I'd like you to design a small greenhouse rover that drives itself along the paths between raised beds and photographs the leaves, so that small growers spot blight and mildew before it spreads. We'd build about 20 a year. Keep it under 430 mm wide, 550 mm long and 850 mm high, and under 8 kg so one person can lift it over a bed. At the path ends it has a 700 mm circle to turn in. Paths are soft soil with hoses lying about, so leave 30 mm clear underneath, and there are 10 degree ramps. It photographs at up to 0.5 m/s, and a round takes 90 minutes. It runs on 12 V like our other kit. Expect heat, sun and damp air; watering is off while it drives.

The leaf pictures come from an ordinary phone, 142 x 72 x 8.5 mm and about 150 g. Its lens should sit at least 450 mm above the ground. A grower should be able to aim it by hand at the bed on either side, straight across or down at low plants. Our software runs on two Raspberry Pi 3 B boards and an Arduino Uno R3, so those go on board, with Wi-Fi. The rover finds its way by printed markers at the bed ends, and has to notice things in its path. People also want to see its status from across the house.

Leave capacity for 1 kg of extra instruments on top. And it needs a stop button that anybody can slap, say with 150 N. From full speed on level ground it should then stop within half a metre, and it mustn't start again until someone tells it to.

The designer's answer:

**What soft paths and tight turns ask for**

I size for 8 kg: 7 kg of rover and 1 kg of instruments. On a 10 degree ramp, with rolling resistance taken as 0.12 of the weight, the pull is 78.5 N x (0.174 + 0.118) = 23 N. For knocks I take 3 g on two wheels, 118 N each.

Steered front wheels would be gentle on the soil. At this wheelbase and 30 degrees of mean lock, though, the outer front wheel runs on a circle of nearly 1 m, and I have 700 mm. So all four wheels are fixed and driven, and the rover turns by running its sides at different speeds. The wheels stand 171 mm apart along the rover and 328 mm across. The short base and wide track keep the scrubbing torque down.

**Two decks, because one is too long**

Battery, drivers, computers, USB packs and controls fill two areas of 280 x 216 mm. End to end they would take 560 mm before any camera is added, so I stack them. The deck tops lie at 120.5 and 320.5 mm. The battery goes low, and the boards that need access go on top.

Each frame is four identical channel rails, 32 mm square in 2 mm 5052 aluminium, joined by corner brackets. At 160 rails a year a stamping die makes no sense; laser and press brake need no tooling. The repeating holes let brackets bolt on without special rails. Four bent straps, 26 x 3 mm, join the frames. With firm feet they resist fore-and-aft racking with 4 x 12EI/L³, about 43 N/mm, or 0.15 mm under a 6.5 N braking load.

**Torque at the wheel**

The tyres are 110 mm across. The ramp asks 23 N x 0.055 m / 4 = 0.32 N m per wheel. Turning on the spot at friction 1.0 asks 78.5 x 0.0857 / (4 x 0.164) x 0.055 = 0.56 N m, plus 0.13 for soft ground.

I choose 12 V gearmotors with steel spur gears, 56:1, rated at 0.65 N m. That turn, 0.69 N m on level ground, is slightly over that, but it lasts seconds and the drivers allow 1.0 N m. Free speed is 171 rpm, or 0.98 m/s, and about 0.87 m/s is left on the ramp. At its limit each motor takes 2.2 A, so four take 8.8 A behind a 10 A fuse.

The wheel hangs 27 mm beyond the gearbox boss. A 118 N knock puts about 160 MPa into the 6 mm shaft where its flat begins. The 3 mm motor bracket sees 118 N x 56 mm / 66 mm³ = 100 MPa where its shelf leaves the rail. The bracket holds, as 5052-H32 yields at 160 MPa or more. The shaft's steel isn't specified, so the maker must confirm its yield and its fatigue strength at the flat.

A brass hexagon coupler carries torque from the shaft to a turned 6061 rim. The tyre is a bought model-truck size over a foam ring, glued at both beads.

**A battery that comes out sideways**

Cruising takes an estimated 2.5 A. A sealed lead-acid block gives its 7 Ah only over 20 hours; with a Peukert exponent of about 1.2 it lasts 20 x (0.35 / 2.5)^1.2 = 1.9 hours when new. Lithium would save over a kilogram but needs cell protection, and the mass limit allows lead. The block stands across the lower deck between two brackets, under a strap. It has 70 mm above it and needs about 35 mm of lift to clear a bracket and slide out to the left.

The computers have two USB packs of their own, so motor dips can't reset them.

**Aiming a phone from a thin mast**

Two carbon tubes of 16 x 1 mm form the mast, clamped to both rear rails. The pieces up there weigh about 0.45 kg. At 3 g and 200 mm above the upper clamp they bend the tube with 2.6 N m, or 16 MPa. An aluminium sleeve joins them in one upright line. Leaning 15 degrees to the left, the mast would leave the phone 15 to 52 degrees down at the left bed, and miss straight across.

The phone's cradle turns and slides on the mast with a slit collar, and tilts on that collar by 37 degrees against a wave washer. A thumb screw locks the collar. The drive camera above it must be raised before the phone can turn right round. That camera's plate stands square on its collar, so its horizon is level.

The drive camera on the mast and a webcam on the front rail both look for markers, from about 510 and 310 mm up, so a leaf over one leaves the other. An ultrasonic ranger watches the path. The lamp above the mast's cameras shows red, green or blue.

The cradle, collars and lamp case are printed in ASA, which stands sunlight. An injection tool for 20 sets a year would not pay.

**Stopping without a supply**

The mushroom stands 66 mm above the upper deck, on a 3 mm bracket bolted through deck and rail. Pressing it drops a relay, which cuts the drive supply and connects a 2.2 ohm resistor across the drivers instead. The motors then brake themselves. The loop is 2.2 + 0.55 = 2.75 ohm, so at the motors' full 0.98 m/s each carries 1.1 A and gives 0.52 N m. That is 38 N in all, fading with speed. Besides the 8 kg it must slow the rotors, which through their gears count as 4 x 0.5 x 0.042 kg x (56 x 11.5 / 55)² = 11.5 kg. So braking starts at 1.9 m/s², and the stopping distance is about 0.5 m before diode losses. From the 0.5 m/s that the software allows it is 0.26 m; I allow 0.35 m. Only the start button closes the relay again.

**Wires**

Battery leads are 2.5 mm², driver feeds 1.25 and motor leads 0.75. Wires that go through a deck lie in grommets with an 18 mm bore, which lets the motor and signal plugs through. The driver supply plugs fit no motor outlet. USB leads to the mast have a spare turn for the clamps' travel.

**Building and servicing it**

Corner brackets go on the cross rails first, while a socket still reaches their nuts. Then come the side rails, motors, lower deck, posts, upper frame, upper deck, mast and wheels. The battery goes in last, and the fuse after the leads. The first test is with the wheels raised.

**Check against the brief**

- Width: met, 382 mm over the tyres.
- Length: met, about 450 mm with the phone aimed at a bed and 460 mm at its worst angle.
- Height: met, 779 mm.
- Turning circle: met, about 550 mm with the phone at its worst.
- Mass: 7 kg estimated without the holding brakes; to be weighed with them.
- Ground clearance: met, 40 mm under the motor brackets.
- Speed and ramp: met on torque; grip on wet soil to be tested.
- 90 minutes: a new drive battery has margin, at 1.9 hours, but age, the 11 V cut-off and the holding brakes will use some of it. Over 90 minutes it gives about 3.0 A, so the four coils together may take 3.0 - 2.5 = 0.5 A at most, or a 9 Ah block of the same size must go in; to be measured along with the cruising current. The USB pack that also charges the phone may last little longer than the round; to be tested.
- Lens height: met, 512 mm or more at any angle.
- Aiming: met, from straight across to 37 degrees down at both beds. Beyond about 14 degrees down at the left bed the drive camera must be raised first, or the cradle's jaw meets its plate. On the left the rover's own deck gets into the steeper pictures: its edge lies 190 mm below the lens and 140 mm beyond it, or 54 degrees down, and the stop button's top about 42. A usual phone lens sees some 25 degrees below its aim, so the software crops those pictures. On the right a USB pack's lead and the deck's rear corner lie 50 to 54 degrees down, so pictures aimed more than about 25 degrees down lose their lower front corner too.
- Boards, Wi-Fi, markers and status: provided; marker detection to be tested. Whether the lamp, at 20 mA a colour, shows across the house in sun isn't known; if not, it needs brighter LEDs.
- Things in its path: missed for low things close ahead, and to be tested for the rest. The ranger sits about 360 mm above the ground, so low things can pass under its beam. A second one must go on the lower front rail, about 100 mm up. Its mount, plug and wires have to be worked out, and its height tested for false echoes from the soil.
- 150 N on the stop: met for its bracket, at 83 MPa against a yield of at least 160; the button itself and the frame below to be tested.
- Stop within 0.5 m: met by calculation from the capped 0.5 m/s, at 0.35 m; to be tested. Should the cap fail, 0.98 m/s leaves no margin, so a smaller brake resistor has to be worked out.
- No restart by itself: met for the motors, which take the start button; missed on a ramp, where the stopped rover creeps for want of holding brakes.
- 1 kg on top: met for torque, which is sized for 8 kg, but a place for it is missed, and strength isn't shown until that is drawn. The deck has no free area, so instruments need their own bracket over the boards, which has to be worked out clear of the wires and the phone's swing.
- Damp and heat: the sheet metal is bare 5052 but for three painted brackets, and most screws are stainless, but most boards are open and need a protective coating or covers; to be tested.

The short wheelbase is the main trade-off. With the payload I put the centre of mass near 220 mm, so the rover tips at atan(86/220), about 21 degrees. Starting up a 10 degree ramp at 2 m/s² would use nearly all of that, so the software starts at 1 m/s², which uses about 16 degrees. A stop from the motors' full 0.98 m/s, at 1.9 m/s², stays under the static limit of 3.8 m/s² on level ground. The software caps the speed at 0.5 m/s, where braking falls to 1.9 x 0.5 / 0.98 = 1.0 m/s². Pitching still needs a test, on the ramp too. There is no parking brake: on a 10 degree ramp the stopped rover creeps. Each gearmotor needs a spring-applied holding brake, at least 78.5 N x 0.174 x 0.055 m / 4 = 0.19 N m at the wheel, that closes once the resistor has slowed the rover; it adds mass, and draws current while the rover drives. Its place on the motor, its supply and its delay have to be worked out. And without suspension, a wheel can lose its load on rough ground.

The model that follows has no holding brakes, no second ranger and no instrument bracket yet. The brakes and the ranger hold up its release, for people's safety.

design.py (build123d, millimetres) builds the pieces and their assembly, and ends with product, the parts list, where each made piece names the folder of its shop programs. Its other words: bodies: what moves as one, the first standing still; joins: how the copies of a body hold; joints: a tree, each at 0 in the pose drawn; after: joints that move first; holds_by: the pair that keeps a setting, or hand, or load; flexible: thin and springy; stops: copies that meet at the end of a range; couples: gears, screws, belts and cables; rolls: how it runs on the floor; cables: drawn only; order: each copy with the way it comes from, and how far; show: about six seconds of the product at work; along: threaded on before the wire is fixed; yearly: how many are made in a year; spec: the ratings, loads, sizes and flows of such a product; turn: leaves its place by turning; drives: what moves each axis; tools: tool points with their payload; unit: two parts of one bought reducer or screw. Part 1 of 3:

FILE: design.py
"""Greenhouse plant-monitoring rover: four-wheel skid steer, two channel frames, camera mast. x is forward, y left."""
import math
from collections import defaultdict

from build123d import *


# Frames of perforated channel
CHANNEL, SHEET, PLATE = 32, 2, 3  # every inside bend radius is one thickness
PITCH, BIG_HOLE, SMALL_HOLE = 16, 8, 3.7
RING = PITCH / 2  # eight small holes stand round every second big one
DIAGONAL = RING * math.cos(math.radians(45))
FRAME_L, FRAME_W = 288, 224
RAIL_L, RAIL_HOLES = FRAME_W - 2 * SHEET, 13
SIDE_Y, CROSS_X = (FRAME_W - CHANNEL) / 2, (FRAME_L - CHANNEL) / 2
CORNER_LONG, CORNER_SHORT, CORNER_H = 64, 32, 30
DECK_L, DECK_W, DECK_R = 280, 216, 4
FRAME_GAP = 200
POST_X, POST_Y, POST_W, POST_FOOT = 96, 64, 26, 33
M3_CLEAR, M4_CLEAR, CLINCH_HOLE = 3.4, 4.5, 4.2

# Wheels: 1.9 inch bead, which is the rim's seat; 12 mm hexagon drive
TYRE_D, TYRE_W, TYRE_WALL, LUG_H = 110, 54, 2.5, 3.5
LUGS, LUG_W, LUG_SWEEP = 16, 7, 18
RIM_D, RIM_W, FLANGE_D, FLANGE_T, RIM_BORE, RIM_EDGE = 48.3, 48, 56, 2.5, 45, 0.5
BEAD_W, FOAM_D = 4.5, 95
FOAM_W = RIM_W - 2 * (FLANGE_T + BEAD_W)
SPOKES, SPOKE_W, WINDOW_R, WINDOW_CORNER = 6, 5, 21, 3
DISC_Z, SEAT_Z, SEAT_D, DISH_Z = 7, 17, 12, 21  # along the axle from the wheel's middle
HEX, HEX_PLAY, HEX_DEPTH, POCKET_Z = 12, 0.1, 4, 13
COUPLER_L, COUPLER_BORE_L, COUPLER_NOSE, SET_SCREW, SET_SCREWS_Z = 39, 18, (11.6, 2.5), (3, 4), (4, 10.5)
AXLE_X, AXLE_Z, TRACK = 5 * PITCH + DIAGONAL, TYRE_D / 2, 328

# Gearmotor of the 37 mm family: six M3 on a 31 circle, 12 boss, 6 shaft with a flat
GEARBOX_D, GEARBOX_L, FACE_CIRCLE, SHAFT_OFFSET = 37, 24, 31, 7
BOSS_D, BOSS_HOLE, BOSS_L, SHAFT_D, SHAFT_FLAT, SHAFT_END = 12, 12.3, 6, 6, 2.5, 21.5
CAN_D, CAN_L, CAP_L, TAG_X = 35, 30, 3, 11
STAGES = [(0.3, 14, 49), (0.4, 10, 40), (0.5, 10, 40)]  # module, pinion teeth, wheel teeth: 56 to 1
FACE_SCREWS = (60, 120, 240, 300)
MOTOR_FACE_Y, MOTOR_BRACKET_W, SHELF_L = 131, 44, 49
SHELF_TOP = SHAFT_OFFSET + GEARBOX_D / 2 + 2 * PLATE  # above the axle

LOWER_TOP = AXLE_Z + SHELF_TOP + CHANNEL
UPPER_TOP = LOWER_TOP + FRAME_GAP
LOWER_DECK, UPPER_DECK = LOWER_TOP + SHEET, UPPER_TOP + SHEET
POST_H = UPPER_TOP - CHANNEL - LOWER_DECK

# Lower deck: 12 V 7 Ah battery, drivers, terminal block
BATTERY, BATTERY_X, BATTERY_PAD = (65, 151, 94), 32, 2
BATTERY_TAGS = [(-20, -62), (20, -62)]  # plus, minus
STRAP_W, STRAP_T = 20, 1.2
KEEPER_Y, KEEPER_GAP, KEEPER_FOOT = 77.5, 68, 27  # the nest takes a block of up to 153 x 66
KEEPER_H, FLARE_L, FLARE_ANGLE, WING_L, WING_Z, WING_TOP, WING_TIP = 27, 8, 30, 18, 8, 24, 14
PCB_T = 1.6
DRIVER, DRIVER_HOLES, DRIVER_X, DRIVER_Y = (68, 44), (60, 36), -40, 38
DRIVER_PLUGS = {"supply": (0, 17), "front": (17, 11), "rear": (-17, 11), "signal": (0, -17.5)}
VH_PITCH, XH_PITCH, PH_PITCH = 3.96, 2.5, 2  # JST VH, XH and PH plugs
XT30_PITCH = 5  # Amass XT30 plug: the drivers' supply, whose lead fits no motor outlet
BLOCK_X, BLOCK, BLOCK_HOLES, BLOCK_WAYS, BLOCK_PITCH = -80, (44, 20, 18), 52, 7, 6
MOTOR_GROMMETS, BIG_GROMMET = [(-82, -66), (-82, 66)], 22  # its bore of 18 passes a VH or PH plug beside the wires
WIRE_CLIPS, WIRE_CLIP_BORE, WIRE_CLIP_REACH = [(-5, -53), (-5, 53)], 6.4, 9
TAB, BOOT_L = (6.3, 0.8, 6.5), 16  # 6.3 mm push-on tabs
FUSE_AT, FUSE = (-22, -84, 190), (18, 12, 30)

# Upper deck
TRAY_AT, TRAY, TRAY_FLOOR, TRAY_SEAT = (-95, -52), (96, 92, 20), 10, 3
TRAY_SCREWS = [(x, y) for x in (-CROSS_X + RING, -4 * PITCH) for y in (-2 * PITCH, -4 * PITCH)]
PACK, PACK_PITCH, PACK_PORT_Z, TIE_W, TIE_T = (90, 42, 22), 44.6, 15, 4.8, 1.2
PI, PI_T = (85, 56), 1.4
PI_HOLES = [(x, y) for x in (-39, 19) for y in (-24.5, 24.5)]  # Raspberry Pi: M2.5 at 58 x 49
PI_USB, PI_POWER = [(44.5, y, z) for y in (1, 19) for z in (5.5, 13.5)], (-32, -29, 2.9)
DRIVE_PI_AT, PLANT_PI_AT, STANDOFF_L, SPACER_L = (22, 14), (-110, 58), 10, 25
CASE, CASE_T, CASE_SCREWS = (96, 66), 3, [(-25, -12), (5, -12)]
UNO, UNO_AT, UNO_SOCKET_H, HEADER_H = (68.6, 53.4), (28, -58), 8.5, 2.5
UNO_HOLES = [(-20.3, -24.2), (31.8, -19.1), (31.8, 8.9), (-19, 24.1)]  # Arduino Uno R3; the last has no room for a screw's head
PIN_PITCH, PIN, UNO_USB = 2.54, 0.64, (-40.6, 11.4, 7.1)
UNO_ROWS = [[(-6.36 + PIN_PITCH * (k + (k > 7)), -24.13) for k in range(14)], [(29.2 - PIN_PITCH * (k + 0.6 * (k > 7)), 24.13) for k in range(18)]]
SHIELD_X, SHIELD = 8.3, (52, 53.4)
SHIELD_PLUGS = {"left": (-7, 16, 6, PH_PITCH), "right": (9, 16, 6, PH_PITCH), "lamp": (25, 16, 4, PH_PITCH), "supply": (28, 0, 2, XH_PITCH),
                "relay": (-8, -16, 3, PH_PITCH), "buttons": (8, -16, 3, XH_PITCH), "ranger": (25, -16, 4, XH_PITCH)}  # x, y, ways, pitch
HUB, HUB_X, HUB_EAR_Y = (56, 156, 20), 6 * PITCH, SIDE_Y - RING
HUB_SIDE_PORTS, HUB_TOP_PORT = (4, 24, 54, 70), (-20, -68)
RELAY_AT, RELAY, RELAY_HOLES = (-2 * PITCH, -82), (27, 32, 22), 44
RELAY_TAGS = {"brake": (-7, 12), "in": (-7, 4), "out": (-7, -4), "coil minus": (-7, -12),
              "spare": (7, 12), "armed": (7, 4), "run": (7, -4), "coil plus": (7, -12)}  # a column a pole: break, make, common
RESISTOR_AT, RESISTOR, RESISTOR_HOLES, RESISTOR_LUG = (8, 14), (14, 27, 14), [(-9.9, -9.15), (9.9, 9.15)], 22
STOP_AT, STOP_X, STOP_HOLE, START_X, START_HOLE = (-PITCH, DECK_W / 2 - PITCH), -15, 16.2, 16, 12.2
STOP_STEP, STOP_BRACKET_W, STOP_WEB, STOP_FOOT = 44, 32, 33, 59  # the mushroom stands 18 above all within a palm's breadth
SWITCH_AT, SWITCH_HOLE, SWITCH_TABS = (8, 62), (28, 12), {"charge": -9, "battery": 0, "run": 9}
CONTROL_FUSE_AT, CONTROL_FUSE_HOLE, SOCKET_AT, SOCKET_HOLE = (-17, 62), 12.3, (-44, 62), 16.2
SIGNAL_GROMMET, POWER_GROMMET = (-24, -32), (-44, 8)
RAIL_TIES, TIE_TAIL = [(0, -SIDE_Y), (CROSS_X, -SIDE_Y)], 8
CLIPS, CLIP_BORE, CLIP_REACH = [(-4 * PITCH, -SIDE_Y - RING), (4 * PITCH, -SIDE_Y - RING)], 14, 18
UPPER_DECK_SCREWS = [(CROSS_X, -4 * PITCH - RING), (-CROSS_X - RING, 0)]  # the stop bracket's screws hold the left edge
LOWER_DECK_SCREWS = [(x, y) for x in (-5 * PITCH - RING, -PITCH - RING, 5 * PITCH + RING) for y in (-SIDE_Y, SIDE_Y)]

# Sensors and aerial at the front
WEBCAM, WEBCAM_OUT, WEBCAM_FOOT = (26, 94, 29), 30, 10
WEBCAM_BRACKET_W, WEBCAM_BRACKET_R, WEBCAM_DROP, WEBCAM_LEG, WEBCAM_SHELF = 32, 4, 17, 10, 42
TRIPOD_D, TRIPOD_HOLE = 6.35, 6.6  # 1/4-20 tripod socket
RANGER_Y, RANGER_UP, RANGER, RANGER_GAP = 4 * PITCH, 55, (20, 45), 3
RANGER_HOLES, RANGER_CANS, RANGER_PLATE_W = [(-8.25, -20.5), (8.25, 20.5)], (-13, 13), 28  # HC-SR04
AERIAL_X, AERIAL_STEP, AERIAL_BRACKET_W, AERIAL_WEB, AERIAL_FOOT = 111, 32, 24, 10, 29
SMA_D, SMA_HOLE = 6.35, 6.5  # RP-SMA bulkhead
AERIAL_STEM, AERIAL_L, AERIAL_LEAN = 22, 98, 18

# Mast; above the sleeve, sizes run up from the upper tube's lower end
MAST_D, MAST_BORE, MAST_L, MAST_OUT = 16, 14, 340, 16
MAST_X, MAST_FOOT, MAST_SEAT = -FRAME_L / 2 - MAST_OUT, LOWER_TOP - 25, 16.1
CLAMP_W, CLAMP_H, CLAMP_EAR, CLAMP_EAR_W, CLAMP_SLIT, PINCH_X, CLAMP_THREAD = 26, 14, 22.5, 14, 1.6, -17, 8
SLEEVE_D, SLEEVE_LOW, SLEEVE_WEB, SLEEVE_HIGH = 25, 17, 3.5, 20
COLLAR_D, COLLAR_BORE, COLLAR_SLIT, COLLAR_EAR, COLLAR_EAR_W, COLLAR_SCREW = 25, 16.2, 3, 21, 14, 14.5
NUT_POCKET = (7.3, 3)  # across flats and depth, M4 nut
CRADLE_H, CRADLE_SCREW_Z, ARM_T, ARM_R = 36, 24, 8, 5.5
SPINE_W, SPINE_X, SPINE_Y, SPINE_T, HOOK_T, LIP = 26, -8, 23, 12, 4, (3.5, 6)  # the spine swings clear of the drive camera's ears
PHONE, PHONE_X, PHONE_Z, PHONE_TURN, GLASS_T = (142, 8.5, 72), -20, -1, 8, 0.7
JAW_T, JAW_GAP, JAW_SCREWS, JAW_SKIRT, JAW_PAD = 4, 4, (-7, 7), (3, 12), 2  # it grips phones from 68 to 73 wide
JAW_Z = PHONE_Z + PHONE[2] + JAW_PAD
SPINE_TOP, ARM_X = JAW_Z - JAW_GAP, SPINE_X + SPINE_W / 2
PIVOT_Y, PIVOT_Z = SPINE_Y + SPINE_T / 2, SPINE_TOP - 15  # the phone tilts here, until the jaw meets the mast
JAW_HEEL = (SPINE_T / 2 + JAW_SKIRT[0], JAW_Z + JAW_T - PIVOT_Z)
PHONE_TILT = math.degrees(math.asin((PIVOT_Y - MAST_D / 2) / math.hypot(*JAW_HEEL)) - math.atan2(*JAW_HEEL))
CAMERA_UP, CAMERA_H, CAMERA_Z, CAMERA_PLATE, CAMERA_PLATE_T, CAMERA_FACE, COVER_D, COVER_WALL = 57, 20, 18, 30, 6, 16, 10, 2
CAMERA_LIFT = 42  # raised so far, both clamps turn all round
CAMERA_HOLES = [(y, z) for y in (-10.5, 10.5) for z in (-6.25, 6.25)]  # board camera: 21 x 12.5
LAMP_UP, LAMP, LAMP_BACK, LAMP_WALL, LAMP_R, LID_T = 136, (30, 18, 76), 6.5, 1.6, 4, 2
LAMP_SPINE, LAMP_TIES, LAMP_TUNNEL, LAMP_BOSS = 7.5, (-24, 24), 10.5, 5
LAMP_BOARD, LAMP_BOARD_X, LAMP_SCREWS, LAMP_PLUG = (19, 68), 24.5, (-14, 29), (3.5, -20)
LAMP_LEAD = 3.6  # four cores of 0.14 mm2
LAMP_NOTCH_X = 30.5  # the lead leaves outside the sweep of the raised drive camera

UP, DOWN = (Align.CENTER, Align.CENTER, Align.MIN), (Align.CENTER, Align.CENTER, Align.MAX)
KEEP, CUT = Mode.ADD, Mode.SUBTRACT


def at(point, z=(0, 0, 1), x=None):
    return Location(Plane(origin=point, z_dir=z, x_dir=x))


def spot(place, point):
    return tuple((place * Pos(*point)).position)


def polar(radius, angle, centre=(0, 0)):
    return centre[0] + radius * math.cos(math.radians(angle)), centre[1] + radius * math.sin(math.radians(angle))


def hole_row(stations, between=()):
    """The channel's pattern along x as (x, y, d): a ring at each station, plain big holes between."""
    return [(x, 0, BIG_HOLE) for x in (*stations, *between)] + [(*polar(RING, a, (x, 0)), SMALL_HOLE) for x in stations for a in range(0, 360, 45)]


def circles(holes):
    with BuildSketch() as sketch:
        for d in {h[2] for h in holes}:
            with Locations(*[h[:2] for h in holes if h[2] == d]):
                Circle(d / 2)
    return sketch.sketch


def bent_strip(points, thickness):
    """The section of a strip whose middle runs through the points, bent at a radius of one thickness."""
    with BuildSketch() as sketch:
        with BuildLine():
            FilletPolyline(*points, radius=1.5 * thickness)
        trace(line_width=thickness)
    return sketch.sketch


def band(points, thickness):
    """The section of a strap drawn tight round the points."""
    with BuildSketch() as sketch:
        inside = Polygon(*points, align=None)
        offset(amount=thickness)
        add(inside, mode=CUT)
    return sketch.sketch


# Hole patterns
RAIL_ROW = [(k - RAIL_HOLES // 2) * PITCH for k in range(RAIL_HOLES)]
RAIL_PATTERN = hole_row(RAIL_ROW[::2], RAIL_ROW[1::2])
CORNER_LONG_PATTERN, CORNER_SHORT_PATTERN = hole_row([-PITCH, -3 * PITCH], [-2 * PITCH]), hole_row([PITCH])
FOOT_HOLES = [(CROSS_X - DIAGONAL - POST_X, y) for y in (-DIAGONAL, DIAGONAL)]
SHELF_HOLES = [(x, SIDE_Y - MOTOR_FACE_Y + z) for x in (-PITCH, PITCH) for z in (-DIAGONAL, DIAGONAL)]
FACE_HOLES = [polar(FACE_CIRCLE / 2, a, (0, SHAFT_OFFSET)) for a in FACE_SCREWS]
KEEPER_HOLES = [(x, SIDE_Y - KEEPER_Y) for x in (-RING, RING)]
AERIAL_HOLES = [(CROSS_X + DIAGONAL - AERIAL_X, y) for y in (-DIAGONAL, DIAGONAL)]
STOP_HOLES = [(a * (3 * PITCH + DIAGONAL), SIDE_Y - STOP_AT[1] + y) for a in (-1, 1) for y in (-DIAGONAL, DIAGONAL)]
DRIVER_CORNERS = [(a * DRIVER_HOLES[0] / 2, b * DRIVER_HOLES[1] / 2) for a in (-1, 1) for b in (-1, 1)]

# Places of the groups
CORNERS = {"front right": (1, -1), "rear right": (-1, -1), "front left": (1, 1), "rear left": (-1, 1)}
MOTORS = {name: at((a * AXLE_X, b * MOTOR_FACE_Y, AXLE_Z), (0, b, 0), (-b, 0, 0)) for name, (a, b) in CORNERS.items()}
POSTS = [Pos(a * POST_X, b * POST_Y, LOWER_DECK) * Rot(0, 0, 90 - 90 * a) for a, b in CORNERS.values()]
KEEPERS = [Pos(BATTERY_X, b * KEEPER_Y, LOWER_DECK) * Rot(0, 0, 90 - 90 * b) for b in (-1, 1)]
DRIVER_SEATS = {side: Pos(DRIVER_X, b * DRIVER_Y, LOWER_DECK) * Rot(0, 0, 90) for side, b in (("right", -1), ("left", 1))}
TERMINALS = Pos(BLOCK_X, 0, LOWER_DECK) * Rot(0, 0, 90)
DRIVE_PI, PLANT_PI = Pos(*DRIVE_PI_AT, UPPER_DECK), Pos(*PLANT_PI_AT, UPPER_DECK) * Rot(0, 0, 90)
CONTROLLER = Pos(*UNO_AT, UPPER_DECK) * Rot(0, 0, 90)
AERIAL_STAND, STOP_STAND, BRAKE = Pos(AERIAL_X, SIDE_Y, UPPER_DECK), Pos(*STOP_AT, UPPER_DECK), Pos(*RESISTOR_AT, UPPER_DECK)
SLEEVE = Pos(MAST_X, 0, MAST_FOOT + MAST_L)


def plan(places, points):
    return [spot(place, (*p, 0))[:2] for place in places for p in points]


POST_SCREWS, KEEPER_SCREWS, AERIAL_SCREWS = plan(POSTS, FOOT_HOLES), plan(KEEPERS, KEEPER_HOLES), plan([AERIAL_STAND], AERIAL_HOLES)
STOP_SCREWS, RESISTOR_SCREWS, DRIVER_STANDOFFS = plan([STOP_STAND], STOP_HOLES), plan([BRAKE], RESISTOR_HOLES), plan(DRIVER_SEATS.values(), DRIVER_CORNERS)
BLOCK_SCREWS = plan([TERMINALS], [(a * BLOCK_HOLES / 2, 0) for a in (-1, 1)])
RELAY_SCREWS = [(RELAY_AT[0], RELAY_AT[1] + b * RELAY_HOLES / 2) for b in (-1, 1)]
HUB_SCREWS = [(HUB_X, -HUB_EAR_Y), (HUB_X, HUB_EAR_Y)]
PI_STANDOFFS, UNO_STANDOFFS = plan([DRIVE_PI, PLANT_PI], PI_HOLES), plan([CONTROLLER], UNO_HOLES)


# ---- Frame

def make_rail():
    half = (CHANNEL - SHEET) / 2
    with BuildPart() as rail:
        extrude(Plane.YZ * bent_strip([(CHANNEL / 2, half), (-half, half), (-half, -half), (CHANNEL / 2, -half)], SHEET), RAIL_L / 2, both=True)
        extrude(circles(RAIL_PATTERN), CHANNEL, both=True, mode=CUT)
        extrude(Plane.XZ * circles(RAIL_PATTERN), CHANNEL, mode=CUT)
    return rail.part


def make_corner_bracket():
    mid = SHEET / 2
    with BuildPart() as bracket:
        extrude(bent_strip([(-CORNER_LONG, -mid), (mid, -mid), (mid, CORNER_SHORT)], SHEET), CORNER_H / 2, both=True)
        across = bracket.edges().filter_by(lambda e: abs(e.length - SHEET) < 0.01)
        fillet(across.group_by(Axis.X)[0] + across.group_by(Axis.Y)[-1], SHEET)
        extrude(Plane.XZ * circles(CORNER_LONG_PATTERN), SHEET, both=True, mode=CUT)
        extrude(Plane.YZ * circles(CORNER_SHORT_PATTERN), SHEET, both=True, mode=CUT)
    return bracket.part


def make_lower_deck():
    with BuildPart() as deck:
        with BuildSketch():
            RectangleRounded(DECK_L, DECK_W, DECK_R)
            with Locations(*LOWER_DECK_SCREWS, *POST_SCREWS, *KEEPER_SCREWS, *BLOCK_SCREWS, *WIRE_CLIPS):
                Circle(M3_CLEAR / 2, mode=CUT)
            with Locations(*DRIVER_STANDOFFS):
                Circle(CLINCH_HOLE / 2, mode=CUT)
            with Locations(*MOTOR_GROMMETS):
                Circle(BIG_GROMMET / 2, mode=CUT)
            with Locations(*[(BATTERY_X + a * (BATTERY[0] / 2 + 1.5), 0) for a in (-1, 1)]):  # strap slots
                SlotOverall(STRAP_W + 4, 3, rotation=90, mode=CUT)
        extrude(amount=SHEET)
    return deck.part


def make_upper_deck():
    with BuildPart() as deck:
        with BuildSketch():
            RectangleRounded(DECK_L, DECK_W, DECK_R)
            with Locations(*UPPER_DECK_SCREWS, *TRAY_SCREWS, *RELAY_SCREWS, *HUB_SCREWS, *CLIPS, *AERIAL_SCREWS, *STOP_SCREWS, *RESISTOR_SCREWS, *plan([PLANT_PI], CASE_SCREWS)):
                Circle(M3_CLEAR / 2, mode=CUT)
            with Locations(*PI_STANDOFFS, *UNO_STANDOFFS):
                Circle(CLINCH_HOLE / 2, mode=CUT)
            for place, d in ((SIGNAL_GROMMET, BIG_GROMMET), (POWER_GROMMET, BIG_GROMMET), (SOCKET_AT, SOCKET_HOLE), (CONTROL_FUSE_AT, CONTROL_FUSE_HOLE), *[(tie, BIG_HOLE) for tie in RAIL_TIES]):
                with Locations(place):
                    Circle(d / 2, mode=CUT)
            with Locations(SWITCH_AT):
                RectangleRounded(*SWITCH_HOLE, 0.5, mode=CUT)
        extrude(amount=SHEET)
    return deck.part


def make_post():
    low, high = PLATE / 2, POST_H - PLATE / 2
    with BuildPart() as post:
        extrude(Plane.XZ * bent_strip([(POST_FOOT, low), (0, low), (0, high), (POST_FOOT, high)], PLATE), POST_W / 2, both=True)
        fillet(post.edges().filter_by(Axis.Z).group_by(Axis.X)[-1], PLATE)
        extrude(circles([(*h, M3_CLEAR) for h in FOOT_HOLES]), POST_H, mode=CUT)
    return post.part


def make_motor_bracket():
    """In the gearmotor's frame: z along the axle, y up."""
    shelf, half = SHELF_TOP - PLATE / 2, MOTOR_BRACKET_W / 2
    with BuildPart() as bracket:
        extrude(Plane.YZ * bent_strip([(SHAFT_OFFSET, PLATE / 2), (shelf, PLATE / 2), (shelf, -SHELF_L)], PLATE), half, both=True)
        fillet(bracket.edges().filter_by(Axis.Y).group_by(Axis.Z)[0], PLATE)
        with BuildSketch(), Locations((0, SHAFT_OFFSET)):
            Circle(half)
            Rectangle(MOTOR_BRACKET_W, half, align=(Align.CENTER, Align.MIN), mode=CUT)
        extrude(amount=PLATE)
        extrude(circles([(0, 0, BOSS_HOLE), *[(*h, M3_CLEAR) for h in FACE_HOLES]]), PLATE, mode=CUT)
        extrude(Plane.XZ.offset(-SHELF_TOP) * circles([(*h, M3_CLEAR) for h in SHELF_HOLES]), PLATE, mode=CUT)
    return bracket.part


def make_battery_bracket():
    """The web's top is flared to lead the battery in."""
    mid, side, half = SHEET / 2, (KEEPER_GAP + SHEET) / 2, KEEPER_GAP / 2 - SHEET
    with BuildPart() as bracket:
        extrude(Plane.YZ * bent_strip([polar(FLARE_L, 90 - FLARE_ANGLE, (mid, KEEPER_H)), (mid, KEEPER_H), (mid, mid), (KEEPER_FOOT, mid)], SHEET), half, both=True)
        fillet(bracket.edges().filter_by(Axis.Z).group_by(Axis.Y)[-1], SHEET)
        extrude(Plane.XY.offset(WING_Z) * bent_strip([(-side, -WING_L), (-side, mid), (side, mid), (side, -WING_L)], SHEET), WING_TOP - WING_Z, dir=(0, 0, 1))
        with BuildSketch(Plane.YZ):
            Polygon((-WING_L, WING_TIP), (-2 * SHEET, WING_TOP), (-WING_L, WING_TOP), align=None)
        extrude(amount=KEEPER_GAP, both=True, mode=CUT)
        extrude(circles([(*h, M3_CLEAR) for h in KEEPER_HOLES]), SHEET, mode=CUT)
    return bracket.part


def make_battery_pad():
    with BuildPart() as pad:
        with BuildSketch():
            RectangleRounded(BATTERY[0] - 2, BATTERY[1] - 5, 3)
        extrude(amount=BATTERY_PAD)
    return pad.part


# ---- Wheel

def tyre_section(grow=0):
    """Half-section (r, z) of the carcass's outer face, or of the face that lies `grow` outside it."""
    crown, wall, bead = TYRE_D / 2 - LUG_H + grow, TYRE_W / 2 - 1 + min(grow, 1), RIM_W / 2 - FLANGE_T + min(grow, 0) * BEAD_W / TYRE_WALL
    lip, shoulder = FLANGE_D / 2 + 0.5, 13 + min(grow, 0)
    with BuildSketch() as section:
        with BuildLine():
            Polyline((crown - shoulder, wall), (lip + 6, wall), (lip, bead), (RIM_D / 2, bead), (RIM_D / 2, -bead), (lip, -bead), (lip + 6, -wall), (crown - shoulder, -wall))
            RadiusArc((crown - shoulder, -wall), (crown, shoulder - wall), -shoulder)
            Line((crown, shoulder - wall), (crown, wall - shoulder))
            RadiusArc((crown, wall - shoulder), (crown - shoulder, wall), -shoulder)
        make_face()
        fillet(section.vertices().filter_by_position(Axis.X, lip + 5, lip + 7), 6)
    return Plane.XZ * section.sketch


def tyre_body():
    """The solid carcass with its two staggered rows of chevron lugs."""
    edge, root = TYRE_W / 2 + 1, TYRE_D / 2 - 15
    with BuildPart() as lug:
        with BuildSketch(Plane.YZ.offset(root)):
            Polygon((-(LUG_SWEEP + LUG_W) / 2, -2), ((LUG_W - LUG_SWEEP) / 2, -2), ((LUG_SWEEP + LUG_W) / 2, edge), ((LUG_SWEEP - LUG_W) / 2, edge), align=None)
        extrude(amount=TYRE_D / 2 - root + 1)
        revolve(tyre_section(LUG_H), Axis.Z, mode=Mode.INTERSECT)
    pair = (lug.part, lug.part.mirror(Plane.XY))
    with BuildPart() as body:
        revolve(tyre_section(), Axis.Z)
        add([pair[k % 2].rotate(Axis.Z, k * 180 / LUGS + 3, transform=True) for k in range(2 * LUGS)])
    return body.part


def make_tyre():
    with BuildPart() as tyre:
        add(tyre_body())
        revolve(tyre_section(-TYRE_WALL), Axis.Z, mode=CUT)
    return tyre.part


def make_tyre_insert():
    with BuildPart() as foam:
        with BuildSketch():
            Circle(FOAM_D / 2)
            Circle(RIM_D / 2, mode=CUT)
        extrude(amount=FOAM_W / 2, both=True)
    return foam.part


def rim_window():
    """The opening between two spokes, about the x axis."""
    apex = SPOKE_W / 2 / math.sin(math.pi / SPOKES)
    with BuildSketch() as window:
        Polygon((apex, 0), polar(RIM_D, -180 / SPOKES, (apex, 0)), polar(RIM_D, 180 / SPOKES, (apex, 0)), align=None)
        Circle(WINDOW_R, mode=Mode.INTERSECT)
        fillet(window.vertices().filter_by(lambda v: abs(v.Y) > 1 or v.X < apex + 1), WINDOW_CORNER)
    return window.sketch


def make_rim():
    end, seat, flange, bore, pocket = RIM_W / 2, RIM_D / 2, FLANGE_D / 2, RIM_BORE / 2, (HEX + HEX_PLAY) / 2
    with BuildPart() as rim:
        with BuildSketch(Plane.XZ) as section:
            Polygon((bore, -end), (flange, -end), (flange, FLANGE_T - end), (seat, FLANGE_T - end), (seat, end - FLANGE_T), (flange, end - FLANGE_T), (flange, end),
                    (bore, end), (bore, DISH_Z), (SEAT_D / 2, SEAT_Z), (M4_CLEAR / 2, SEAT_Z), (M4_CLEAR / 2, POCKET_Z), (pocket, POCKET_Z), (pocket, DISC_Z), (bore, DISC_Z), align=None)
            chamfer(section.vertices().filter_by(lambda v: abs(v.Y) > end - 0.1), RIM_EDGE)
        revolve(axis=Axis.Z)
        with BuildSketch():
            with PolarLocations(0, SPOKES, 180 / SPOKES):
                add(rim_window())
        extrude(amount=end, mode=CUT)
        with BuildSketch(Plane.XY.offset(DISC_Z)):
            RegularPolygon(pocket, 6, major_radius=False)
        extrude(amount=HEX_DEPTH, mode=CUT)
    return rim.part


def make_coupler():
    nose_d, nose_l = COUPLER_NOSE
    with BuildPart() as coupler:
        with BuildSketch():
            RegularPolygon(HEX / 2, 6, major_radius=False)
        extrude(amount=COUPLER_L)
        with BuildSketch(Plane.XZ):
            Polygon((SHAFT_D / 2 + 0.4, 0), (HEX / 2, 0), (HEX / 2 + 1, 1), (HEX / 2 + 1, COUPLER_L - nose_l - 1), (HEX / 2, COUPLER_L - nose_l), (nose_d / 2, COUPLER_L - nose_l),
                    (nose_d / 2, COUPLER_L - 0.5), (nose_d / 2 - 0.5, COUPLER_L), (2, COUPLER_L), (2, COUPLER_BORE_L), (SHAFT_D / 2, COUPLER_BORE_L), (SHAFT_D / 2, 0.4), align=None)
        revolve(axis=Axis.Z, mode=Mode.INTERSECT)
        extrude(Plane.XZ * circles([(0, z, SET_SCREW[0]) for z in SET_SCREWS_Z]), -HEX, mode=CUT)
    return coupler.part


# ---- Gearmotor, bought, its inside; the gears are drawn as pitch cylinders

PINION_R, WHEEL_R = [m * p / 2 for m, p, w in STAGES], [m * w / 2 for m, p, w in STAGES]
STAGE_Z = [(-21, -18), (-17.5, -13.5), (-12.5, -4.1)]


def gear_pins():
    """Where the two compound gears stand, each at its centre distance from its neighbours."""
    first, second, third = (a + b for a, b in zip(PINION_R, WHEEL_R))
    last = polar(third, 50)
    reach, angle = math.dist(last, (0, SHAFT_OFFSET)), math.degrees(math.atan2(last[1] - SHAFT_OFFSET, last[0]))
    spread = math.degrees(math.acos((first ** 2 + reach ** 2 - second ** 2) / (2 * first * reach)))
    return polar(first, angle + spread, (0, SHAFT_OFFSET)), last


def make_gearbox():
    with BuildPart() as box:
        with Locations((0, SHAFT_OFFSET)):
            Cylinder(GEARBOX_D / 2, GEARBOX_L, align=DOWN)
        with Locations((0, SHAFT_OFFSET, -4)):
            Cylinder(GEARBOX_D / 2 - 0.6, GEARBOX_L - 6.5, align=DOWN, mode=CUT)
        Cylinder(BOSS_D / 2, BOSS_L, align=UP)
        with Locations(*gear_pins()):
            Cylinder(1, GEARBOX_L, align=DOWN)
        Cylinder(4, 2 * BOSS_L, mode=CUT)
        extrude(Plane.XY.offset(-GEARBOX_L) * circles([(0, 0, 4.04), (0, SHAFT_OFFSET, 5.2)]), 3, mode=CUT)
        with Locations((0, SHAFT_OFFSET)), PolarLocations(FACE_CIRCLE / 2, 6):
            Cylinder(1.5, 3.8, align=DOWN, mode=CUT)
    return box.part


def make_output_bush():
    with BuildPart() as bush:
        Cylinder(4, BOSS_L + 4, align=UP)
        Hole(SHAFT_D / 2)
    return bush.part


def make_output_shaft():
    low, high = STAGE_Z[2]
    with BuildPart() as shaft:
        with BuildSketch(Plane.XZ):
            r = SHAFT_D / 2 - 0.015
            Polygon((0, 0.2 - GEARBOX_L), (2, 0.2 - GEARBOX_L), (2, 2.6 - GEARBOX_L), (r, 2.6 - GEARBOX_L), (r, low), (WHEEL_R[2] - 0.05, low), (WHEEL_R[2] - 0.05, high),
                    (r, high), (r, SHAFT_END - 0.5), (r - 0.5, SHAFT_END), (0, SHAFT_END), align=None)
        revolve(axis=Axis.Z)
        with Locations((0, SHAFT_FLAT + 1, BOSS_L + 1)):
            Box(SHAFT_D, 2, SHAFT_END, align=UP, mode=CUT)
    return shaft.part


def compound_gear(stage):
    with BuildPart() as gear:
        for radius, (low, high) in ((1.8, (2.6 - GEARBOX_L, -4.1)), (WHEEL_R[stage], STAGE_Z[stage]), (PINION_R[stage + 1], STAGE_Z[stage + 1])):
            with Locations((0, 0, low)):
                Cylinder(radius - 0.05, high - low, align=UP)
        Hole(1.02)
    return gear.part


def make_first_gear():
    return compound_gear(0)


def make_second_gear():
    return compound_gear(1)


def make_motor_can():
    with BuildPart() as can:
        Cylinder(CAN_D / 2, CAN_L, align=DOWN)
        with Locations((0, 0, -1.5)):
            Cylinder(CAN_D / 2 - 1, CAN_L, align=DOWN, mode=CUT)
        Hole(1.52)
    return can.part


def make_motor_magnet():
    with BuildPart() as magnet:
        with BuildSketch(Plane.XZ):
            Polygon((12, -24), (CAN_D / 2 - 1, -24), (CAN_D / 2 - 1, -4), (12, -4), align=None)
        revolve(axis=Axis.Z, revolution_arc=140)
    return magnet.part


def make_armature():
    with BuildPart() as rotor:
        with BuildSketch(Plane.XY.offset(-21)):
            Circle(11.5)
            with PolarLocations(10, 5):
                Rectangle(4, 1.6, mode=CUT)
        extrude(amount=14)
        for radius, low, high in ((1.5, -CAN_L - CAP_L, 3), (7.5, -24, -4), (4, 0.1 - CAN_L, -24), (2.5, -4, -1.6), (PINION_R[0] - 0.05, 2.6, 6)):
            with Locations((0, 0, low)):
                Cylinder(radius, high - low, align=UP)
    return rotor.part


def make_brush_cap():
    with BuildPart() as cap:
        Cylinder(CAN_D / 2, CAP_L, align=DOWN)
        with GridLocations(2 * TAG_X, 0, 2, 1):
            Box(3, 0.6, CAP_L + 5, align=DOWN)
        with GridLocations(13.2, 0, 2, 1):
            Box(5, 3, 4, align=UP)  # brushes
        Hole(1.52)
    return cap.part


# ---- Boards and their mounts

def make_driver_board():
    with BuildPart() as board:
        with BuildSketch():
            RectangleRounded(*DRIVER, 2)
            with Locations(*DRIVER_CORNERS):
                Circle(1.6, mode=CUT)
        extrude(amount=PCB_T)
    return board.part


def make_shield():
    with BuildPart() as board:
        with BuildSketch(), Locations((SHIELD_X, 0)):
            RectangleRounded(*SHIELD, 1.5)
        extrude(amount=PCB_T)
    return board.part


def make_lamp_board():
    with BuildPart() as board:
        with BuildSketch():
            RectangleRounded(*LAMP_BOARD, 2)
            with Locations(*[(0, y) for y in LAMP_SCREWS]):
                Circle(1.25, mode=CUT)
        extrude(amount=PCB_T)
    return board.part


def make_pack_tray():
    with BuildPart() as tray:
        with BuildSketch():
            RectangleRounded(*TRAY[:2], 3)
        extrude(amount=TRAY[2])
        with BuildSketch(Plane.XY.offset(TRAY_FLOOR)), GridLocations(0, PACK_PITCH, 1, 2):
            Rectangle(PACK[0] + 0.6, PACK[1] + 0.6)
        extrude(amount=TRAY[2], mode=CUT)
        with Locations(*[(x - TRAY_AT[0], y - TRAY_AT[1], TRAY_FLOOR) for x, y in TRAY_SCREWS]):
            CounterBoreHole(M3_CLEAR / 2, 3.5, TRAY_FLOOR - TRAY_SEAT)
        Box(TIE_W + 1.2, TRAY[1], TIE_T + 0.4, align=UP, mode=CUT)  # way for the tie
    return tray.part


def make_case_base():
    with BuildPart() as plate:
        with BuildSketch():
            RectangleRounded(*CASE, 4)
            add(circles([(*h, CLINCH_HOLE + 0.4) for h in PI_HOLES] + [(*h, M3_CLEAR) for h in CASE_SCREWS]), mode=CUT)
        extrude(amount=CASE_T)
    return plate.part


def make_case_top():
    with BuildPart() as plate:
        with BuildSketch():
            RectangleRounded(*CASE, 4)
            add(circles([(*h, 2.9) for h in PI_HOLES]), mode=CUT)
            with Locations((-10, 0)), GridLocations(8, 0, 5, 1):  # vents
                SlotOverall(30, 3.5, rotation=90, mode=CUT)
        extrude(amount=CASE_T)
    return plate.part


def make_webcam_bracket():
    """From the middle of the front rail's web."""
    mid, shelf = SHEET / 2, -WEBCAM_DROP - SHEET / 2
    with BuildPart() as bracket:
        extrude(Plane.XZ * bent_strip([(mid, WEBCAM_LEG), (mid, shelf), (WEBCAM_SHELF, shelf)], SHEET), WEBCAM_BRACKET_W / 2, both=True)
        across = bracket.edges().filter_by(lambda e: abs(e.length - SHEET) < 0.01)
        fillet(across.group_by(Axis.X)[-1] + across.group_by(Axis.Z)[-1], WEBCAM_BRACKET_R)
        extrude(Plane.YZ * circles([(y, 0, M3_CLEAR) for y in (-RING, RING)]), SHEET, mode=CUT)
        with Locations((WEBCAM_OUT, 0)):
            Hole(TRIPOD_HOLE / 2)
    return bracket.part


def make_ranger_plate():
    top = RANGER_UP + RANGER[1] / 2 + 3
    with BuildPart() as plate:
        with BuildSketch():
            with Locations((0, (top - RING) / 2)):
                RectangleRounded(RANGER_PLATE_W, top + RING, 3)
            add(circles([(x, 0, M3_CLEAR) for x in (-RING, RING)] + [(x, RANGER_UP + y, 2.4) for x, y in RANGER_HOLES]), mode=CUT)
        extrude(amount=PLATE)
    return plate.part


def make_aerial_bracket():
    low, high = SHEET / 2, AERIAL_STEP - SHEET / 2
    with BuildPart() as bracket:
        extrude(Plane.XZ * bent_strip([(AERIAL_FOOT, low), (AERIAL_WEB, low), (AERIAL_WEB, high), (-RING, high)], SHEET), AERIAL_BRACKET_W / 2, both=True)
        ends = bracket.edges().filter_by(Axis.Z).group_by(Axis.X)
        fillet(ends[0] + ends[-1], PLATE)
        extrude(circles([(0, 0, SMA_HOLE), *[(*h, M3_CLEAR) for h in AERIAL_HOLES]]), AERIAL_STEP, mode=CUT)
    return bracket.part


def make_stop_bracket():
    low, high = PLATE / 2, STOP_STEP - PLATE / 2
    with BuildPart() as bracket:
        extrude(Plane.XZ * bent_strip([(STOP_FOOT, low), (STOP_WEB, low), (STOP_WEB, high), (-STOP_WEB, high), (-STOP_WEB, low), (-STOP_FOOT, low)], PLATE), STOP_BRACKET_W / 2, both=True)
        ends = bracket.edges().filter_by(Axis.Z).group_by(Axis.X)
        fillet(ends[0] + ends[-1], PLATE)
        extrude(circles([(STOP_X, 0, STOP_HOLE), (START_X, 0, START_HOLE), *[(*h, M3_CLEAR) for h in STOP_HOLES]]), STOP_STEP, mode=CUT)
    return bracket.part


# ---- Mast

def make_mast_tube():
    with BuildPart() as tube:
        Cylinder(MAST_D / 2, MAST_L, align=UP)
        Hole(MAST_BORE / 2)
    return tube.part


def make_mast_cap():
    with BuildPart() as cap:
        Cylinder(MAST_D / 2, 2, align=UP)
        fillet(cap.edges().group_by(Axis.Z)[-1], 1)
        Cylinder(MAST_BORE / 2 + 0.04, 10, align=DOWN)  # its soft ribs are drawn as one plug
        chamfer(cap.edges().group_by(Axis.Z)[0], 1)
        Cylinder(MAST_BORE / 2 - 2, 10, align=DOWN, mode=CUT)
    return cap.part


def mast_clamp_outline(blend=3.5):
    with BuildSketch() as outline:
        Circle(CLAMP_W / 2)
        Rectangle(MAST_OUT, CLAMP_W, align=(Align.MIN, Align.CENTER))
        Rectangle(CLAMP_EAR, CLAMP_EAR_W, align=(Align.MAX, Align.CENTER))
        if blend:
            fillet(outline.vertices().filter_by_position(Axis.X, -CLAMP_W / 2, -1), blend)
        fillet(outline.vertices().group_by(Axis.X)[0] + outline.vertices().group_by(Axis.X)[-1], 1)
    return outline.sketch


def make_mast_clamp():
    with BuildPart() as clamp:
        extrude(mast_clamp_outline(), CLAMP_H / 2, both=True)
        Hole(MAST_SEAT / 2)
        chamfer(clamp.edges().filter_by(GeomType.CIRCLE).filter_by(lambda e: abs(e.radius - MAST_SEAT / 2) < 0.01), 0.3)
        Box(CLAMP_EAR, CLAMP_SLIT, CLAMP_H, align=(Align.MAX, Align.CENTER, Align.CENTER), mode=CUT)
        extrude(Plane.XZ * circles([(PINCH_X, 0, M4_CLEAR)]), CLAMP_W, mode=CUT)
        extrude(Plane.XZ * circles([(PINCH_X, 0, 4)]), -CLAMP_W, mode=CUT)
        extrude(Plane.YZ.offset(MAST_OUT) * circles([(y, 0, 3) for y in (-RING, RING)]), -CLAMP_THREAD, mode=CUT)
    return clamp.part


def make_mast_sleeve():
    """z = 0 is the floor of the lower bore; a web parts it from the upper one."""
    top = SLEEVE_WEB + SLEEVE_HIGH
    with BuildPart() as sleeve:
        with BuildSketch(Plane.XZ) as section:
            Polygon((MAST_SEAT / 2, -SLEEVE_LOW), (SLEEVE_D / 2, -SLEEVE_LOW), (SLEEVE_D / 2, top), (MAST_SEAT / 2, top),
                    (MAST_SEAT / 2, SLEEVE_WEB), (0, SLEEVE_WEB), (0, 0), (MAST_SEAT / 2, 0), align=None)
            chamfer(section.vertices().group_by(Axis.Y)[0] + section.vertices().group_by(Axis.Y)[-1], 0.5)
        revolve(axis=Axis.Z)
    return sleeve.part


def slit_collar(height, screw_z, side):
    """A printed collar whose ears point to -x; the nut lies in a pocket on that side of y."""
    with BuildPart() as collar:
        with BuildSketch() as outline:
            Circle(COLLAR_D / 2)
            Rectangle(COLLAR_EAR, COLLAR_EAR_W, align=(Align.MAX, Align.CENTER))
            fillet(outline.vertices().group_by(Axis.X)[0], 1.5)
            Circle(COLLAR_BORE / 2, mode=CUT)
            Rectangle(COLLAR_EAR, COLLAR_SLIT, align=(Align.MAX, Align.CENTER), mode=CUT)
        extrude(amount=height)
        extrude(Plane.XZ * circles([(-COLLAR_SCREW, screw_z, M4_CLEAR)]), COLLAR_D, both=True, mode=CUT)
        with BuildSketch(Plane.XZ.offset(side * (NUT_POCKET[1] - COLLAR_EAR_W / 2))), Locations((-COLLAR_SCREW, screw_z)):
            RegularPolygon(NUT_POCKET[0] / 2, 6, major_radius=False, rotation=30)
        extrude(amount=-side * COLLAR_D, mode=CUT)
    return collar.part


def make_cradle_collar():
    """Its arm carries the cradle's pivot; untilted, the spine lies on the bridge."""
    with BuildPart() as collar:
        add(slit_collar(CRADLE_H, CRADLE_SCREW_Z, -1), rotation=(0, 0, 90))
        with BuildSketch():  # bridge
            Polygon((-COLLAR_EAR_W / 2, COLLAR_D / 2 - 3), (COLLAR_EAR_W / 2, COLLAR_D / 2 - 3), (ARM_X + ARM_T, SPINE_Y - 3), (ARM_X + ARM_T, PIVOT_Y),
                    (ARM_X, PIVOT_Y), (ARM_X, SPINE_Y), (-COLLAR_EAR_W / 2, SPINE_Y), align=None)
        extrude(amount=CRADLE_H)
        with BuildSketch(Plane.YZ.offset(ARM_X)), Locations((PIVOT_Y, PIVOT_Z)):
            Circle(ARM_R)
            Rectangle(2 * ARM_R, PIVOT_Z, align=(Align.CENTER, Align.MAX))
            Circle(M4_CLEAR / 2, mode=CUT)
        extrude(amount=ARM_T)
    return collar.part


def hook(base, thickness):
    """The section (y, z) of a jaw whose floor lies so much above its base."""
    front, floor = SPINE_Y + SPINE_T + PHONE[1] + 0.2, base + thickness
    return [(front + LIP[0], base), (front + LIP[0], floor + LIP[1]), (front + 0.8, floor + LIP[1]), (front, floor + LIP[1] - 1.5), (front, floor)]


def make_phone_cradle():
    floor, face = PHONE_Z - JAW_PAD, SPINE_Y + SPINE_T
    with BuildPart() as cradle:
        with BuildSketch(Plane.YZ.offset(SPINE_X)):
            Polygon((SPINE_Y, floor - HOOK_T), *hook(floor - HOOK_T, HOOK_T), (face, floor), (face, SPINE_TOP), (SPINE_Y, SPINE_TOP), align=None)
            with Locations((PIVOT_Y, PIVOT_Z)):
                Circle(M4_CLEAR / 2, mode=CUT)
        extrude(amount=SPINE_W / 2, both=True)
        with BuildSketch(Plane.YZ.offset(ARM_X - SPINE_W)), Locations((PIVOT_Y, PIVOT_Z)):
            RegularPolygon(NUT_POCKET[0] / 2, 6, major_radius=False, rotation=30)
        extrude(amount=NUT_POCKET[1], mode=CUT)
        with Locations(*[(SPINE_X + x, PIVOT_Y, SPINE_TOP) for x in JAW_SCREWS]):  # heat-set inserts
            Hole(2, 9)
    return cradle.part


def make_cradle_jaw():
    """Its skirt slides on the spine's back, and keeps the screws from bending."""
    back, skirt = SPINE_Y - JAW_SKIRT[0], JAW_T + JAW_SKIRT[1]
    with BuildPart() as jaw:
        with BuildSketch(Plane.YZ):
            Polygon((back, 0), *hook(0, JAW_T), (SPINE_Y - 0.2, JAW_T), (SPINE_Y - 0.2, skirt), (back, skirt), align=None)
        extrude(amount=SPINE_W / 2, both=True)
        with Locations(*[(x, PIVOT_Y) for x in JAW_SCREWS]):
            Hole(M3_CLEAR / 2)
    return jaw.part


def make_jaw_pad():
    with BuildPart() as pad:
        with BuildSketch():
            RectangleRounded(SPINE_W - 2, PHONE[1] - 0.5, 1)
        extrude(amount=JAW_PAD)
    return pad.part


def make_camera_clamp():
    """The plate reaches from the collar's foot to 3 above the cover, so that it meets the lamp before the cover nears the lamp's lead."""
    with BuildPart() as clamp:
        add(slit_collar(CAMERA_H, CAMERA_H / 2, 1))
        with BuildSketch(Plane.YZ.offset(CAMERA_FACE)):
            Rectangle(CAMERA_PLATE, 2 * CAMERA_Z, align=(Align.CENTER, Align.MIN))
        extrude(amount=-CAMERA_PLATE_T)
        extrude(Plane.YZ.offset(CAMERA_FACE) * Pos(0, CAMERA_Z) * circles([(*h, 1.7) for h in CAMERA_HOLES]), -CAMERA_PLATE_T, mode=CUT)
    return clamp.part


def make_camera_cover():
    """z = 0 is the clamp's face. Four bosses press the camera's board on to it; the walls stop short."""
    room = CAMERA_PLATE - 2 * COVER_WALL
    with BuildPart() as cover:
        with BuildSketch(Plane.XY.offset(COVER_D)):
            RectangleRounded(CAMERA_PLATE, CAMERA_PLATE, 2)
        extrude(amount=0.5 - COVER_D)
        Box(room, room, COVER_D - COVER_WALL, align=UP, mode=CUT)
        with Locations(*[(*h, 1) for h in CAMERA_HOLES]):
            Box(5.2, 5.2, COVER_D - 1, align=UP)
            Hole(1.25)
        Hole(4.5)
        with Locations((0, -CAMERA_PLATE / 2)):  # notch for the lead
            Box(4, 3 * COVER_WALL, 5, align=UP, mode=CUT)
    return cover.part


def lamp_outline():
    with BuildSketch() as outline, Locations((LAMP_BACK + LAMP[0] / 2, 0)):
        RectangleRounded(LAMP[0], LAMP[2], LAMP_R)
    return outline.sketch


def make_lamp_housing():
    """A translucent tray: the mast's axis is y, z = 0 lies midway between the floor and the lid's outside."""
    floor, inside = -LAMP[1] / 2, LAMP[0] - LAMP_SPINE - LAMP_WALL
    with BuildPart() as housing:
        extrude(Plane.XY.offset(floor) * lamp_outline(), LAMP[1] - LID_T)
        chamfer(housing.edges().group_by(Axis.Z)[0], 1)
        with BuildSketch(Plane.XY.offset(floor + LAMP_WALL)), Locations((LAMP_BOARD_X, 0)):
            RectangleRounded(inside, LAMP[2] - 2 * LAMP_WALL, LAMP_R - LAMP_WALL)
        extrude(amount=LAMP[1], mode=CUT)
        with Locations(*[(LAMP_BOARD_X, y, floor + LAMP_WALL) for y in LAMP_SCREWS]):
            Cylinder(2.75, LAMP_BOSS, align=UP)
            with Locations((0, 0, LAMP_BOSS)):
                Hole(0.95, LAMP_BOSS + 0.6)
        Cylinder(MAST_D / 2, LAMP[2], rotation=(90, 0, 0), mode=CUT)
        with Locations(*[(LAMP_TUNNEL + 0.8, y) for y in LAMP_TIES]):
            Box(1.6, TIE_W + 0.6, LAMP[1], mode=CUT)
        with BuildSketch(Plane.XZ.offset(LAMP[2] / 2)), Locations((LAMP_NOTCH_X, LAMP[1] / 2 - LID_T)):  # the lead is laid in this notch, and the lid nips it
            SlotOverall(2 * LAMP_LEAD, LAMP_LEAD, rotation=90)
        extrude(amount=-LAMP_WALL, mode=CUT)
    return housing.part


def make_lamp_lid():
    """z = 0 is its outside; two pillars reach to the board."""
    with BuildPart() as lid:
        extrude(lamp_outline(), LID_T)
        chamfer(lid.edges().group_by(Axis.Z)[0], 1)
        with Locations(*[(LAMP_BOARD_X, -y) for y in LAMP_SCREWS]):
            Cylinder(2.5, LAMP[1] - LAMP_WALL - LAMP_BOSS - PCB_T, align=UP)
            Hole(1.25)
        with Locations(*[(LAMP_TUNNEL + 0.8, y) for y in LAMP_TIES]):
            Box(1.6, TIE_W + 0.6, LID_T, align=UP, mode=CUT)
    return lid.part


# ---- Bought units

def make_battery():
    with BuildPart() as battery:
        with BuildSketch():
            RectangleRounded(*BATTERY[:2], 2.5)
        extrude(amount=BATTERY[2])
        fillet(battery.edges().group_by(Axis.Z)[0], 2)
        with BuildSketch(Plane.XY.offset(BATTERY[2] - 14)):  # seam of the lid
            Rectangle(*BATTERY[:2])
            RectangleRounded(BATTERY[0] - 1, BATTERY[1] - 1, 2, mode=CUT)
        extrude(amount=0.8, mode=CUT)
        with Locations(*[(*tag, BATTERY[2]) for tag in BATTERY_TAGS]):
            Box(9, 9, 1.5, align=UP)
            Box(*TAB[:2], TAB[2] + 1.5, align=UP)  # such tabs lie flat; they are drawn upright
    return battery.part


def make_tab_boot():
    with BuildPart() as boot:
        Box(9, 5, BOOT_L, align=UP)
        fillet(boot.edges().filter_by(Axis.Z), 1.5)
        Box(TAB[0], TAB[1] - 0.04, TAB[2], align=UP, mode=CUT)  # its rolled springs grip the tab
    return boot.part


def make_battery_strap():
    x, z = BATTERY[0] / 2, BATTERY[2] + BATTERY_PAD
    with BuildPart() as strap:
        extrude(Plane.XZ * band([(-x, -SHEET), (x, -SHEET), (x, z), (-x, z)], STRAP_T), STRAP_W / 2, both=True)
        with Locations((0, 0, z)):  # buckle
            Box(14, STRAP_W + 6, 4, align=UP)
    return strap.part


def make_fuse_holder():
    with BuildPart() as holder:
        Box(*FUSE)
        fillet(holder.edges().filter_by(Axis.Y), 4)
        with Locations((-FUSE[0] / 2 + 3, 0)):  # cap over the blade fuse
            Box(8, FUSE[1] + 2, 22)
        Cylinder(3.5, FUSE[2] + 10)
        with Locations((0, 0, -FUSE[2] / 2), (0, 0, FUSE[2] / 2)):  # sleeves, moulded round the leads
            Cylinder(1.8, 10, mode=CUT)
    return holder.part

def make_terminal_block():
    with BuildPart() as block:
        Box(*BLOCK, align=UP)
        with BuildSketch():
            RectangleRounded(BLOCK_HOLES + 8, 12, 2)
            with GridLocations(BLOCK_HOLES, 0, 2, 1):
                Circle(M3_CLEAR / 2, mode=CUT)
        extrude(amount=3)
        with Locations((0, 0, BLOCK[2])):
            Box(BLOCK[0], 1.5, 4, mode=CUT)
            with GridLocations(BLOCK_PITCH, BLOCK[1] / 2, BLOCK_WAYS, 2):
                Cylinder(2.1, 4, align=DOWN, mode=CUT)
    return block.part


def grommet(hole):
    with BuildPart() as ring:
        with BuildSketch(Plane.XZ) as section:
            with Locations((hole / 2 - 0.5, SHEET / 2)):
                RectangleRounded(3, SHEET + 3, 0.8)
            with Locations((hole / 2 + 2, SHEET / 2)):
                Rectangle(4, SHEET, mode=CUT)
        revolve(section.sketch, Axis.Z)
    return ring.part


def make_usb_pack():
    with BuildPart() as pack:
        with BuildSketch(Plane.YZ), Locations((0, PACK[2] / 2)):
            RectangleRounded(*PACK[1:], 4)
        extrude(amount=PACK[0] / 2, both=True)
        fillet(pack.edges().group_by(Axis.X)[0] + pack.edges().group_by(Axis.X)[-1], 1.5)
        with Locations((-PACK[0] / 2, 0, PACK_PORT_Z)):
            Box(18, 12, 4.5, mode=CUT)
    return pack.part


def make_pack_tie():
    side, edge, top = TRAY[1] / 2, (PACK_PITCH + PACK[1]) / 2, TRAY_FLOOR + PACK[2]
    with BuildPart() as tie:
        extrude(Plane.YZ * band([(-side, TIE_T + 0.4), (side, TIE_T + 0.4), (side, TRAY[2]), (edge, top - 2), (edge - 2, top), (2 - edge, top), (-edge, top - 2), (-side, TRAY[2])], TIE_T), TIE_W / 2, both=True)
        with Locations((0, side + 2.5, TRAY[2] - 4)):
            Box(TIE_W + 2, 5, 6)
    return tie.part


def make_rail_tie():
    """From the deck's hole: down through the rail's flange, out through its web and up round the corner."""
    inner, outer, low = 1 - BIG_HOLE / 2, -CHANNEL / 2 - SHEET, BIG_HOLE / 2 - 1 - CHANNEL / 2 - SHEET
    with BuildPart() as tie:
        extrude(Plane.YZ * band([(outer, low), (inner, low), (inner, 0), (outer, 0)], TIE_T), TIE_W / 2, both=True)
        with Locations((0, outer + 3)):
            Box(TIE_W + 2, 6, 5, align=UP)
            Box(TIE_W, TIE_T, 5 + TIE_TAIL, align=UP)
    return tie.part


def make_lamp_tie():
    with BuildPart() as tie:
        with BuildSketch():
            for grow, mode in ((TIE_T, KEEP), (0, CUT)):
                Circle(MAST_D / 2 + grow, mode=mode)
                Polygon((0, -MAST_D / 2 - grow), (LAMP_BACK, -LAMP[1] / 2 - grow), (LAMP_TUNNEL + grow, -LAMP[1] / 2 - grow),
                        (LAMP_TUNNEL + grow, LAMP[1] / 2 + grow), (LAMP_BACK, LAMP[1] / 2 + grow), (0, MAST_D / 2 + grow), align=None, mode=mode)
        extrude(amount=TIE_W / 2, both=True)
    return tie.part


def make_computer():
    with BuildPart() as board:
        with BuildSketch():
            RectangleRounded(*PI, 3)
            with Locations(*PI_HOLES):
                Circle(1.375, mode=CUT)
        extrude(amount=PI_T)
        for x, y, size in ((-10, 24.5, (50.8, 5, 2.5)), (-12, 3, (14, 14, 1.5)), (14, 6, (9, 9, 1)), (2.5, -16.5, (4, 22, 5.5)), (-38.5, 0, (4, 22, 5.5)), (11, -22, (7, 12, 6))):
            with Locations((x, y, PI_T)):
                Box(*size, align=UP)
        with Locations((-10, 24.5, PI_T)), GridLocations(PIN_PITCH, PIN_PITCH, 20, 2):
            Box(PIN, PIN, 8.5, align=UP)
    return board.part


def make_computer_sockets():
    with BuildPart() as sockets:
        for x, y, size in ((36, 1, (17, 14.5, 16)), (36, 19, (17, 14.5, 16)), (34, -17.75, (21, 16, 13.5)), (32, 0, (4, 40, 1))):
            with Locations((x, y, PI_T)):
                Box(*size, align=UP)
        with Locations(*PI_USB):
            Box(18, 12, 4.5, mode=CUT)
        with Locations((44.5, -17.75, 8)):
            Box(24, 11.8, 8.5, mode=CUT)
    return sockets.part


def make_computer_inlet():
    with BuildPart() as inlet:
        with Locations((PI_POWER[0], PI_POWER[1] + 3, PI_T)):
            Box(8, 6, 3, align=UP)
        with Locations(PI_POWER):
            Box(6.8, 10, 1.8, mode=CUT)
    return inlet.part


def strip_outline(row):
    (first, y), (last, _) = row[0], row[-1]
    with BuildSketch() as outline, Locations(((first + last) / 2, y)):
        Rectangle(abs(last - first) + PIN_PITCH, PIN_PITCH)
    return outline.sketch


def make_microcontroller():
    with BuildPart() as board:
        with BuildSketch():
            RectangleRounded(*UNO, 1.5)
            with Locations(*UNO_HOLES):
                Circle(1.6, mode=CUT)
        extrude(amount=PCB_T)
        for row in UNO_ROWS:
            extrude(Plane.XY.offset(PCB_T) * strip_outline(row), UNO_SOCKET_H)
            with Locations(*[(*pin, PCB_T + UNO_SOCKET_H) for pin in row]):
                Box(PIN - 0.04, PIN - 0.04, 6, align=DOWN, mode=CUT)  # sprung contacts
        for x, y, size in ((12, -10, (36, 10, 7)), (-29.5, -19, (13, 9, 11)), (-14, 0, (11, 4.5, 3.5))):
            with Locations((x, y, PCB_T)):
                Box(*size, align=UP)
        with Locations((-12.5, -17, PCB_T)), GridLocations(7, 0, 2, 1):
            Cylinder(3.1, 5.5, align=UP)
    return board.part


def make_controller_socket():
    with BuildPart() as socket:
        with Locations((UNO_USB[0] + 8, UNO_USB[1], PCB_T)):
            Box(16, 12, 11, align=UP)
        with Locations(UNO_USB):
            Box(16, 8, 7.3, mode=CUT)
    return socket.part


def pin_strip(row):
    # A header under the shield; the pins' tails in the board are left off
    with BuildPart() as strip:
        extrude(strip_outline(row), HEADER_H)
        with Locations(*row):
            Box(PIN, PIN, 5.8, align=DOWN)
    return strip.part


def make_hub():
    with BuildPart() as hub:
        Box(*HUB, align=UP)
        fillet(hub.edges().filter_by(Axis.Z), 4)
        fillet(hub.edges().group_by(Axis.Z)[-1], 2)
        with BuildSketch():
            SlotCenterToCenter(2 * HUB_EAR_Y, 14, rotation=90)
            with GridLocations(0, 2 * HUB_EAR_Y, 1, 2):
                Circle(M3_CLEAR / 2, mode=CUT)
        extrude(amount=2)
        with Locations(*[(-HUB[0] / 2, y, HUB[2] / 2) for y in HUB_SIDE_PORTS]):
            Box(18, 12, 4.5, mode=CUT)
        with Locations((*HUB_TOP_PORT, HUB[2])):
            Box(4.5, 12, 18, mode=CUT)
    return hub.part


def usb_plug(shell, grip, angled=False):
    """The socket's mouth is z = 0; an angled plug's lead leaves toward -x."""
    with BuildPart() as plug:
        Box(*grip, align=UP)
        fillet(plug.edges().filter_by(Axis.Z), 2)
        Box(shell[0], shell[1] + 0.04, shell[2], align=DOWN)  # the socket's springs grip it
        with Locations(at((-grip[0] / 2, 0, grip[2] / 2), (-1, 0, 0)) if angled else (0, 0, grip[2])):
            Cone(3, 2.5, 4, align=UP)
    return plug.part


def make_relay():
    with BuildPart() as relay:
        Box(*RELAY, align=UP)
        fillet(relay.edges().filter_by(Axis.Z), 2)
        with BuildSketch():
            SlotCenterToCenter(RELAY_HOLES, 10, rotation=90)
            with GridLocations(0, RELAY_HOLES, 1, 2):
                Circle(M3_CLEAR / 2, mode=CUT)
        extrude(amount=2)
        with Locations(*[(*tag, RELAY[2]) for tag in RELAY_TAGS.values()]):
            Box(*TAB, align=UP)
    return relay.part
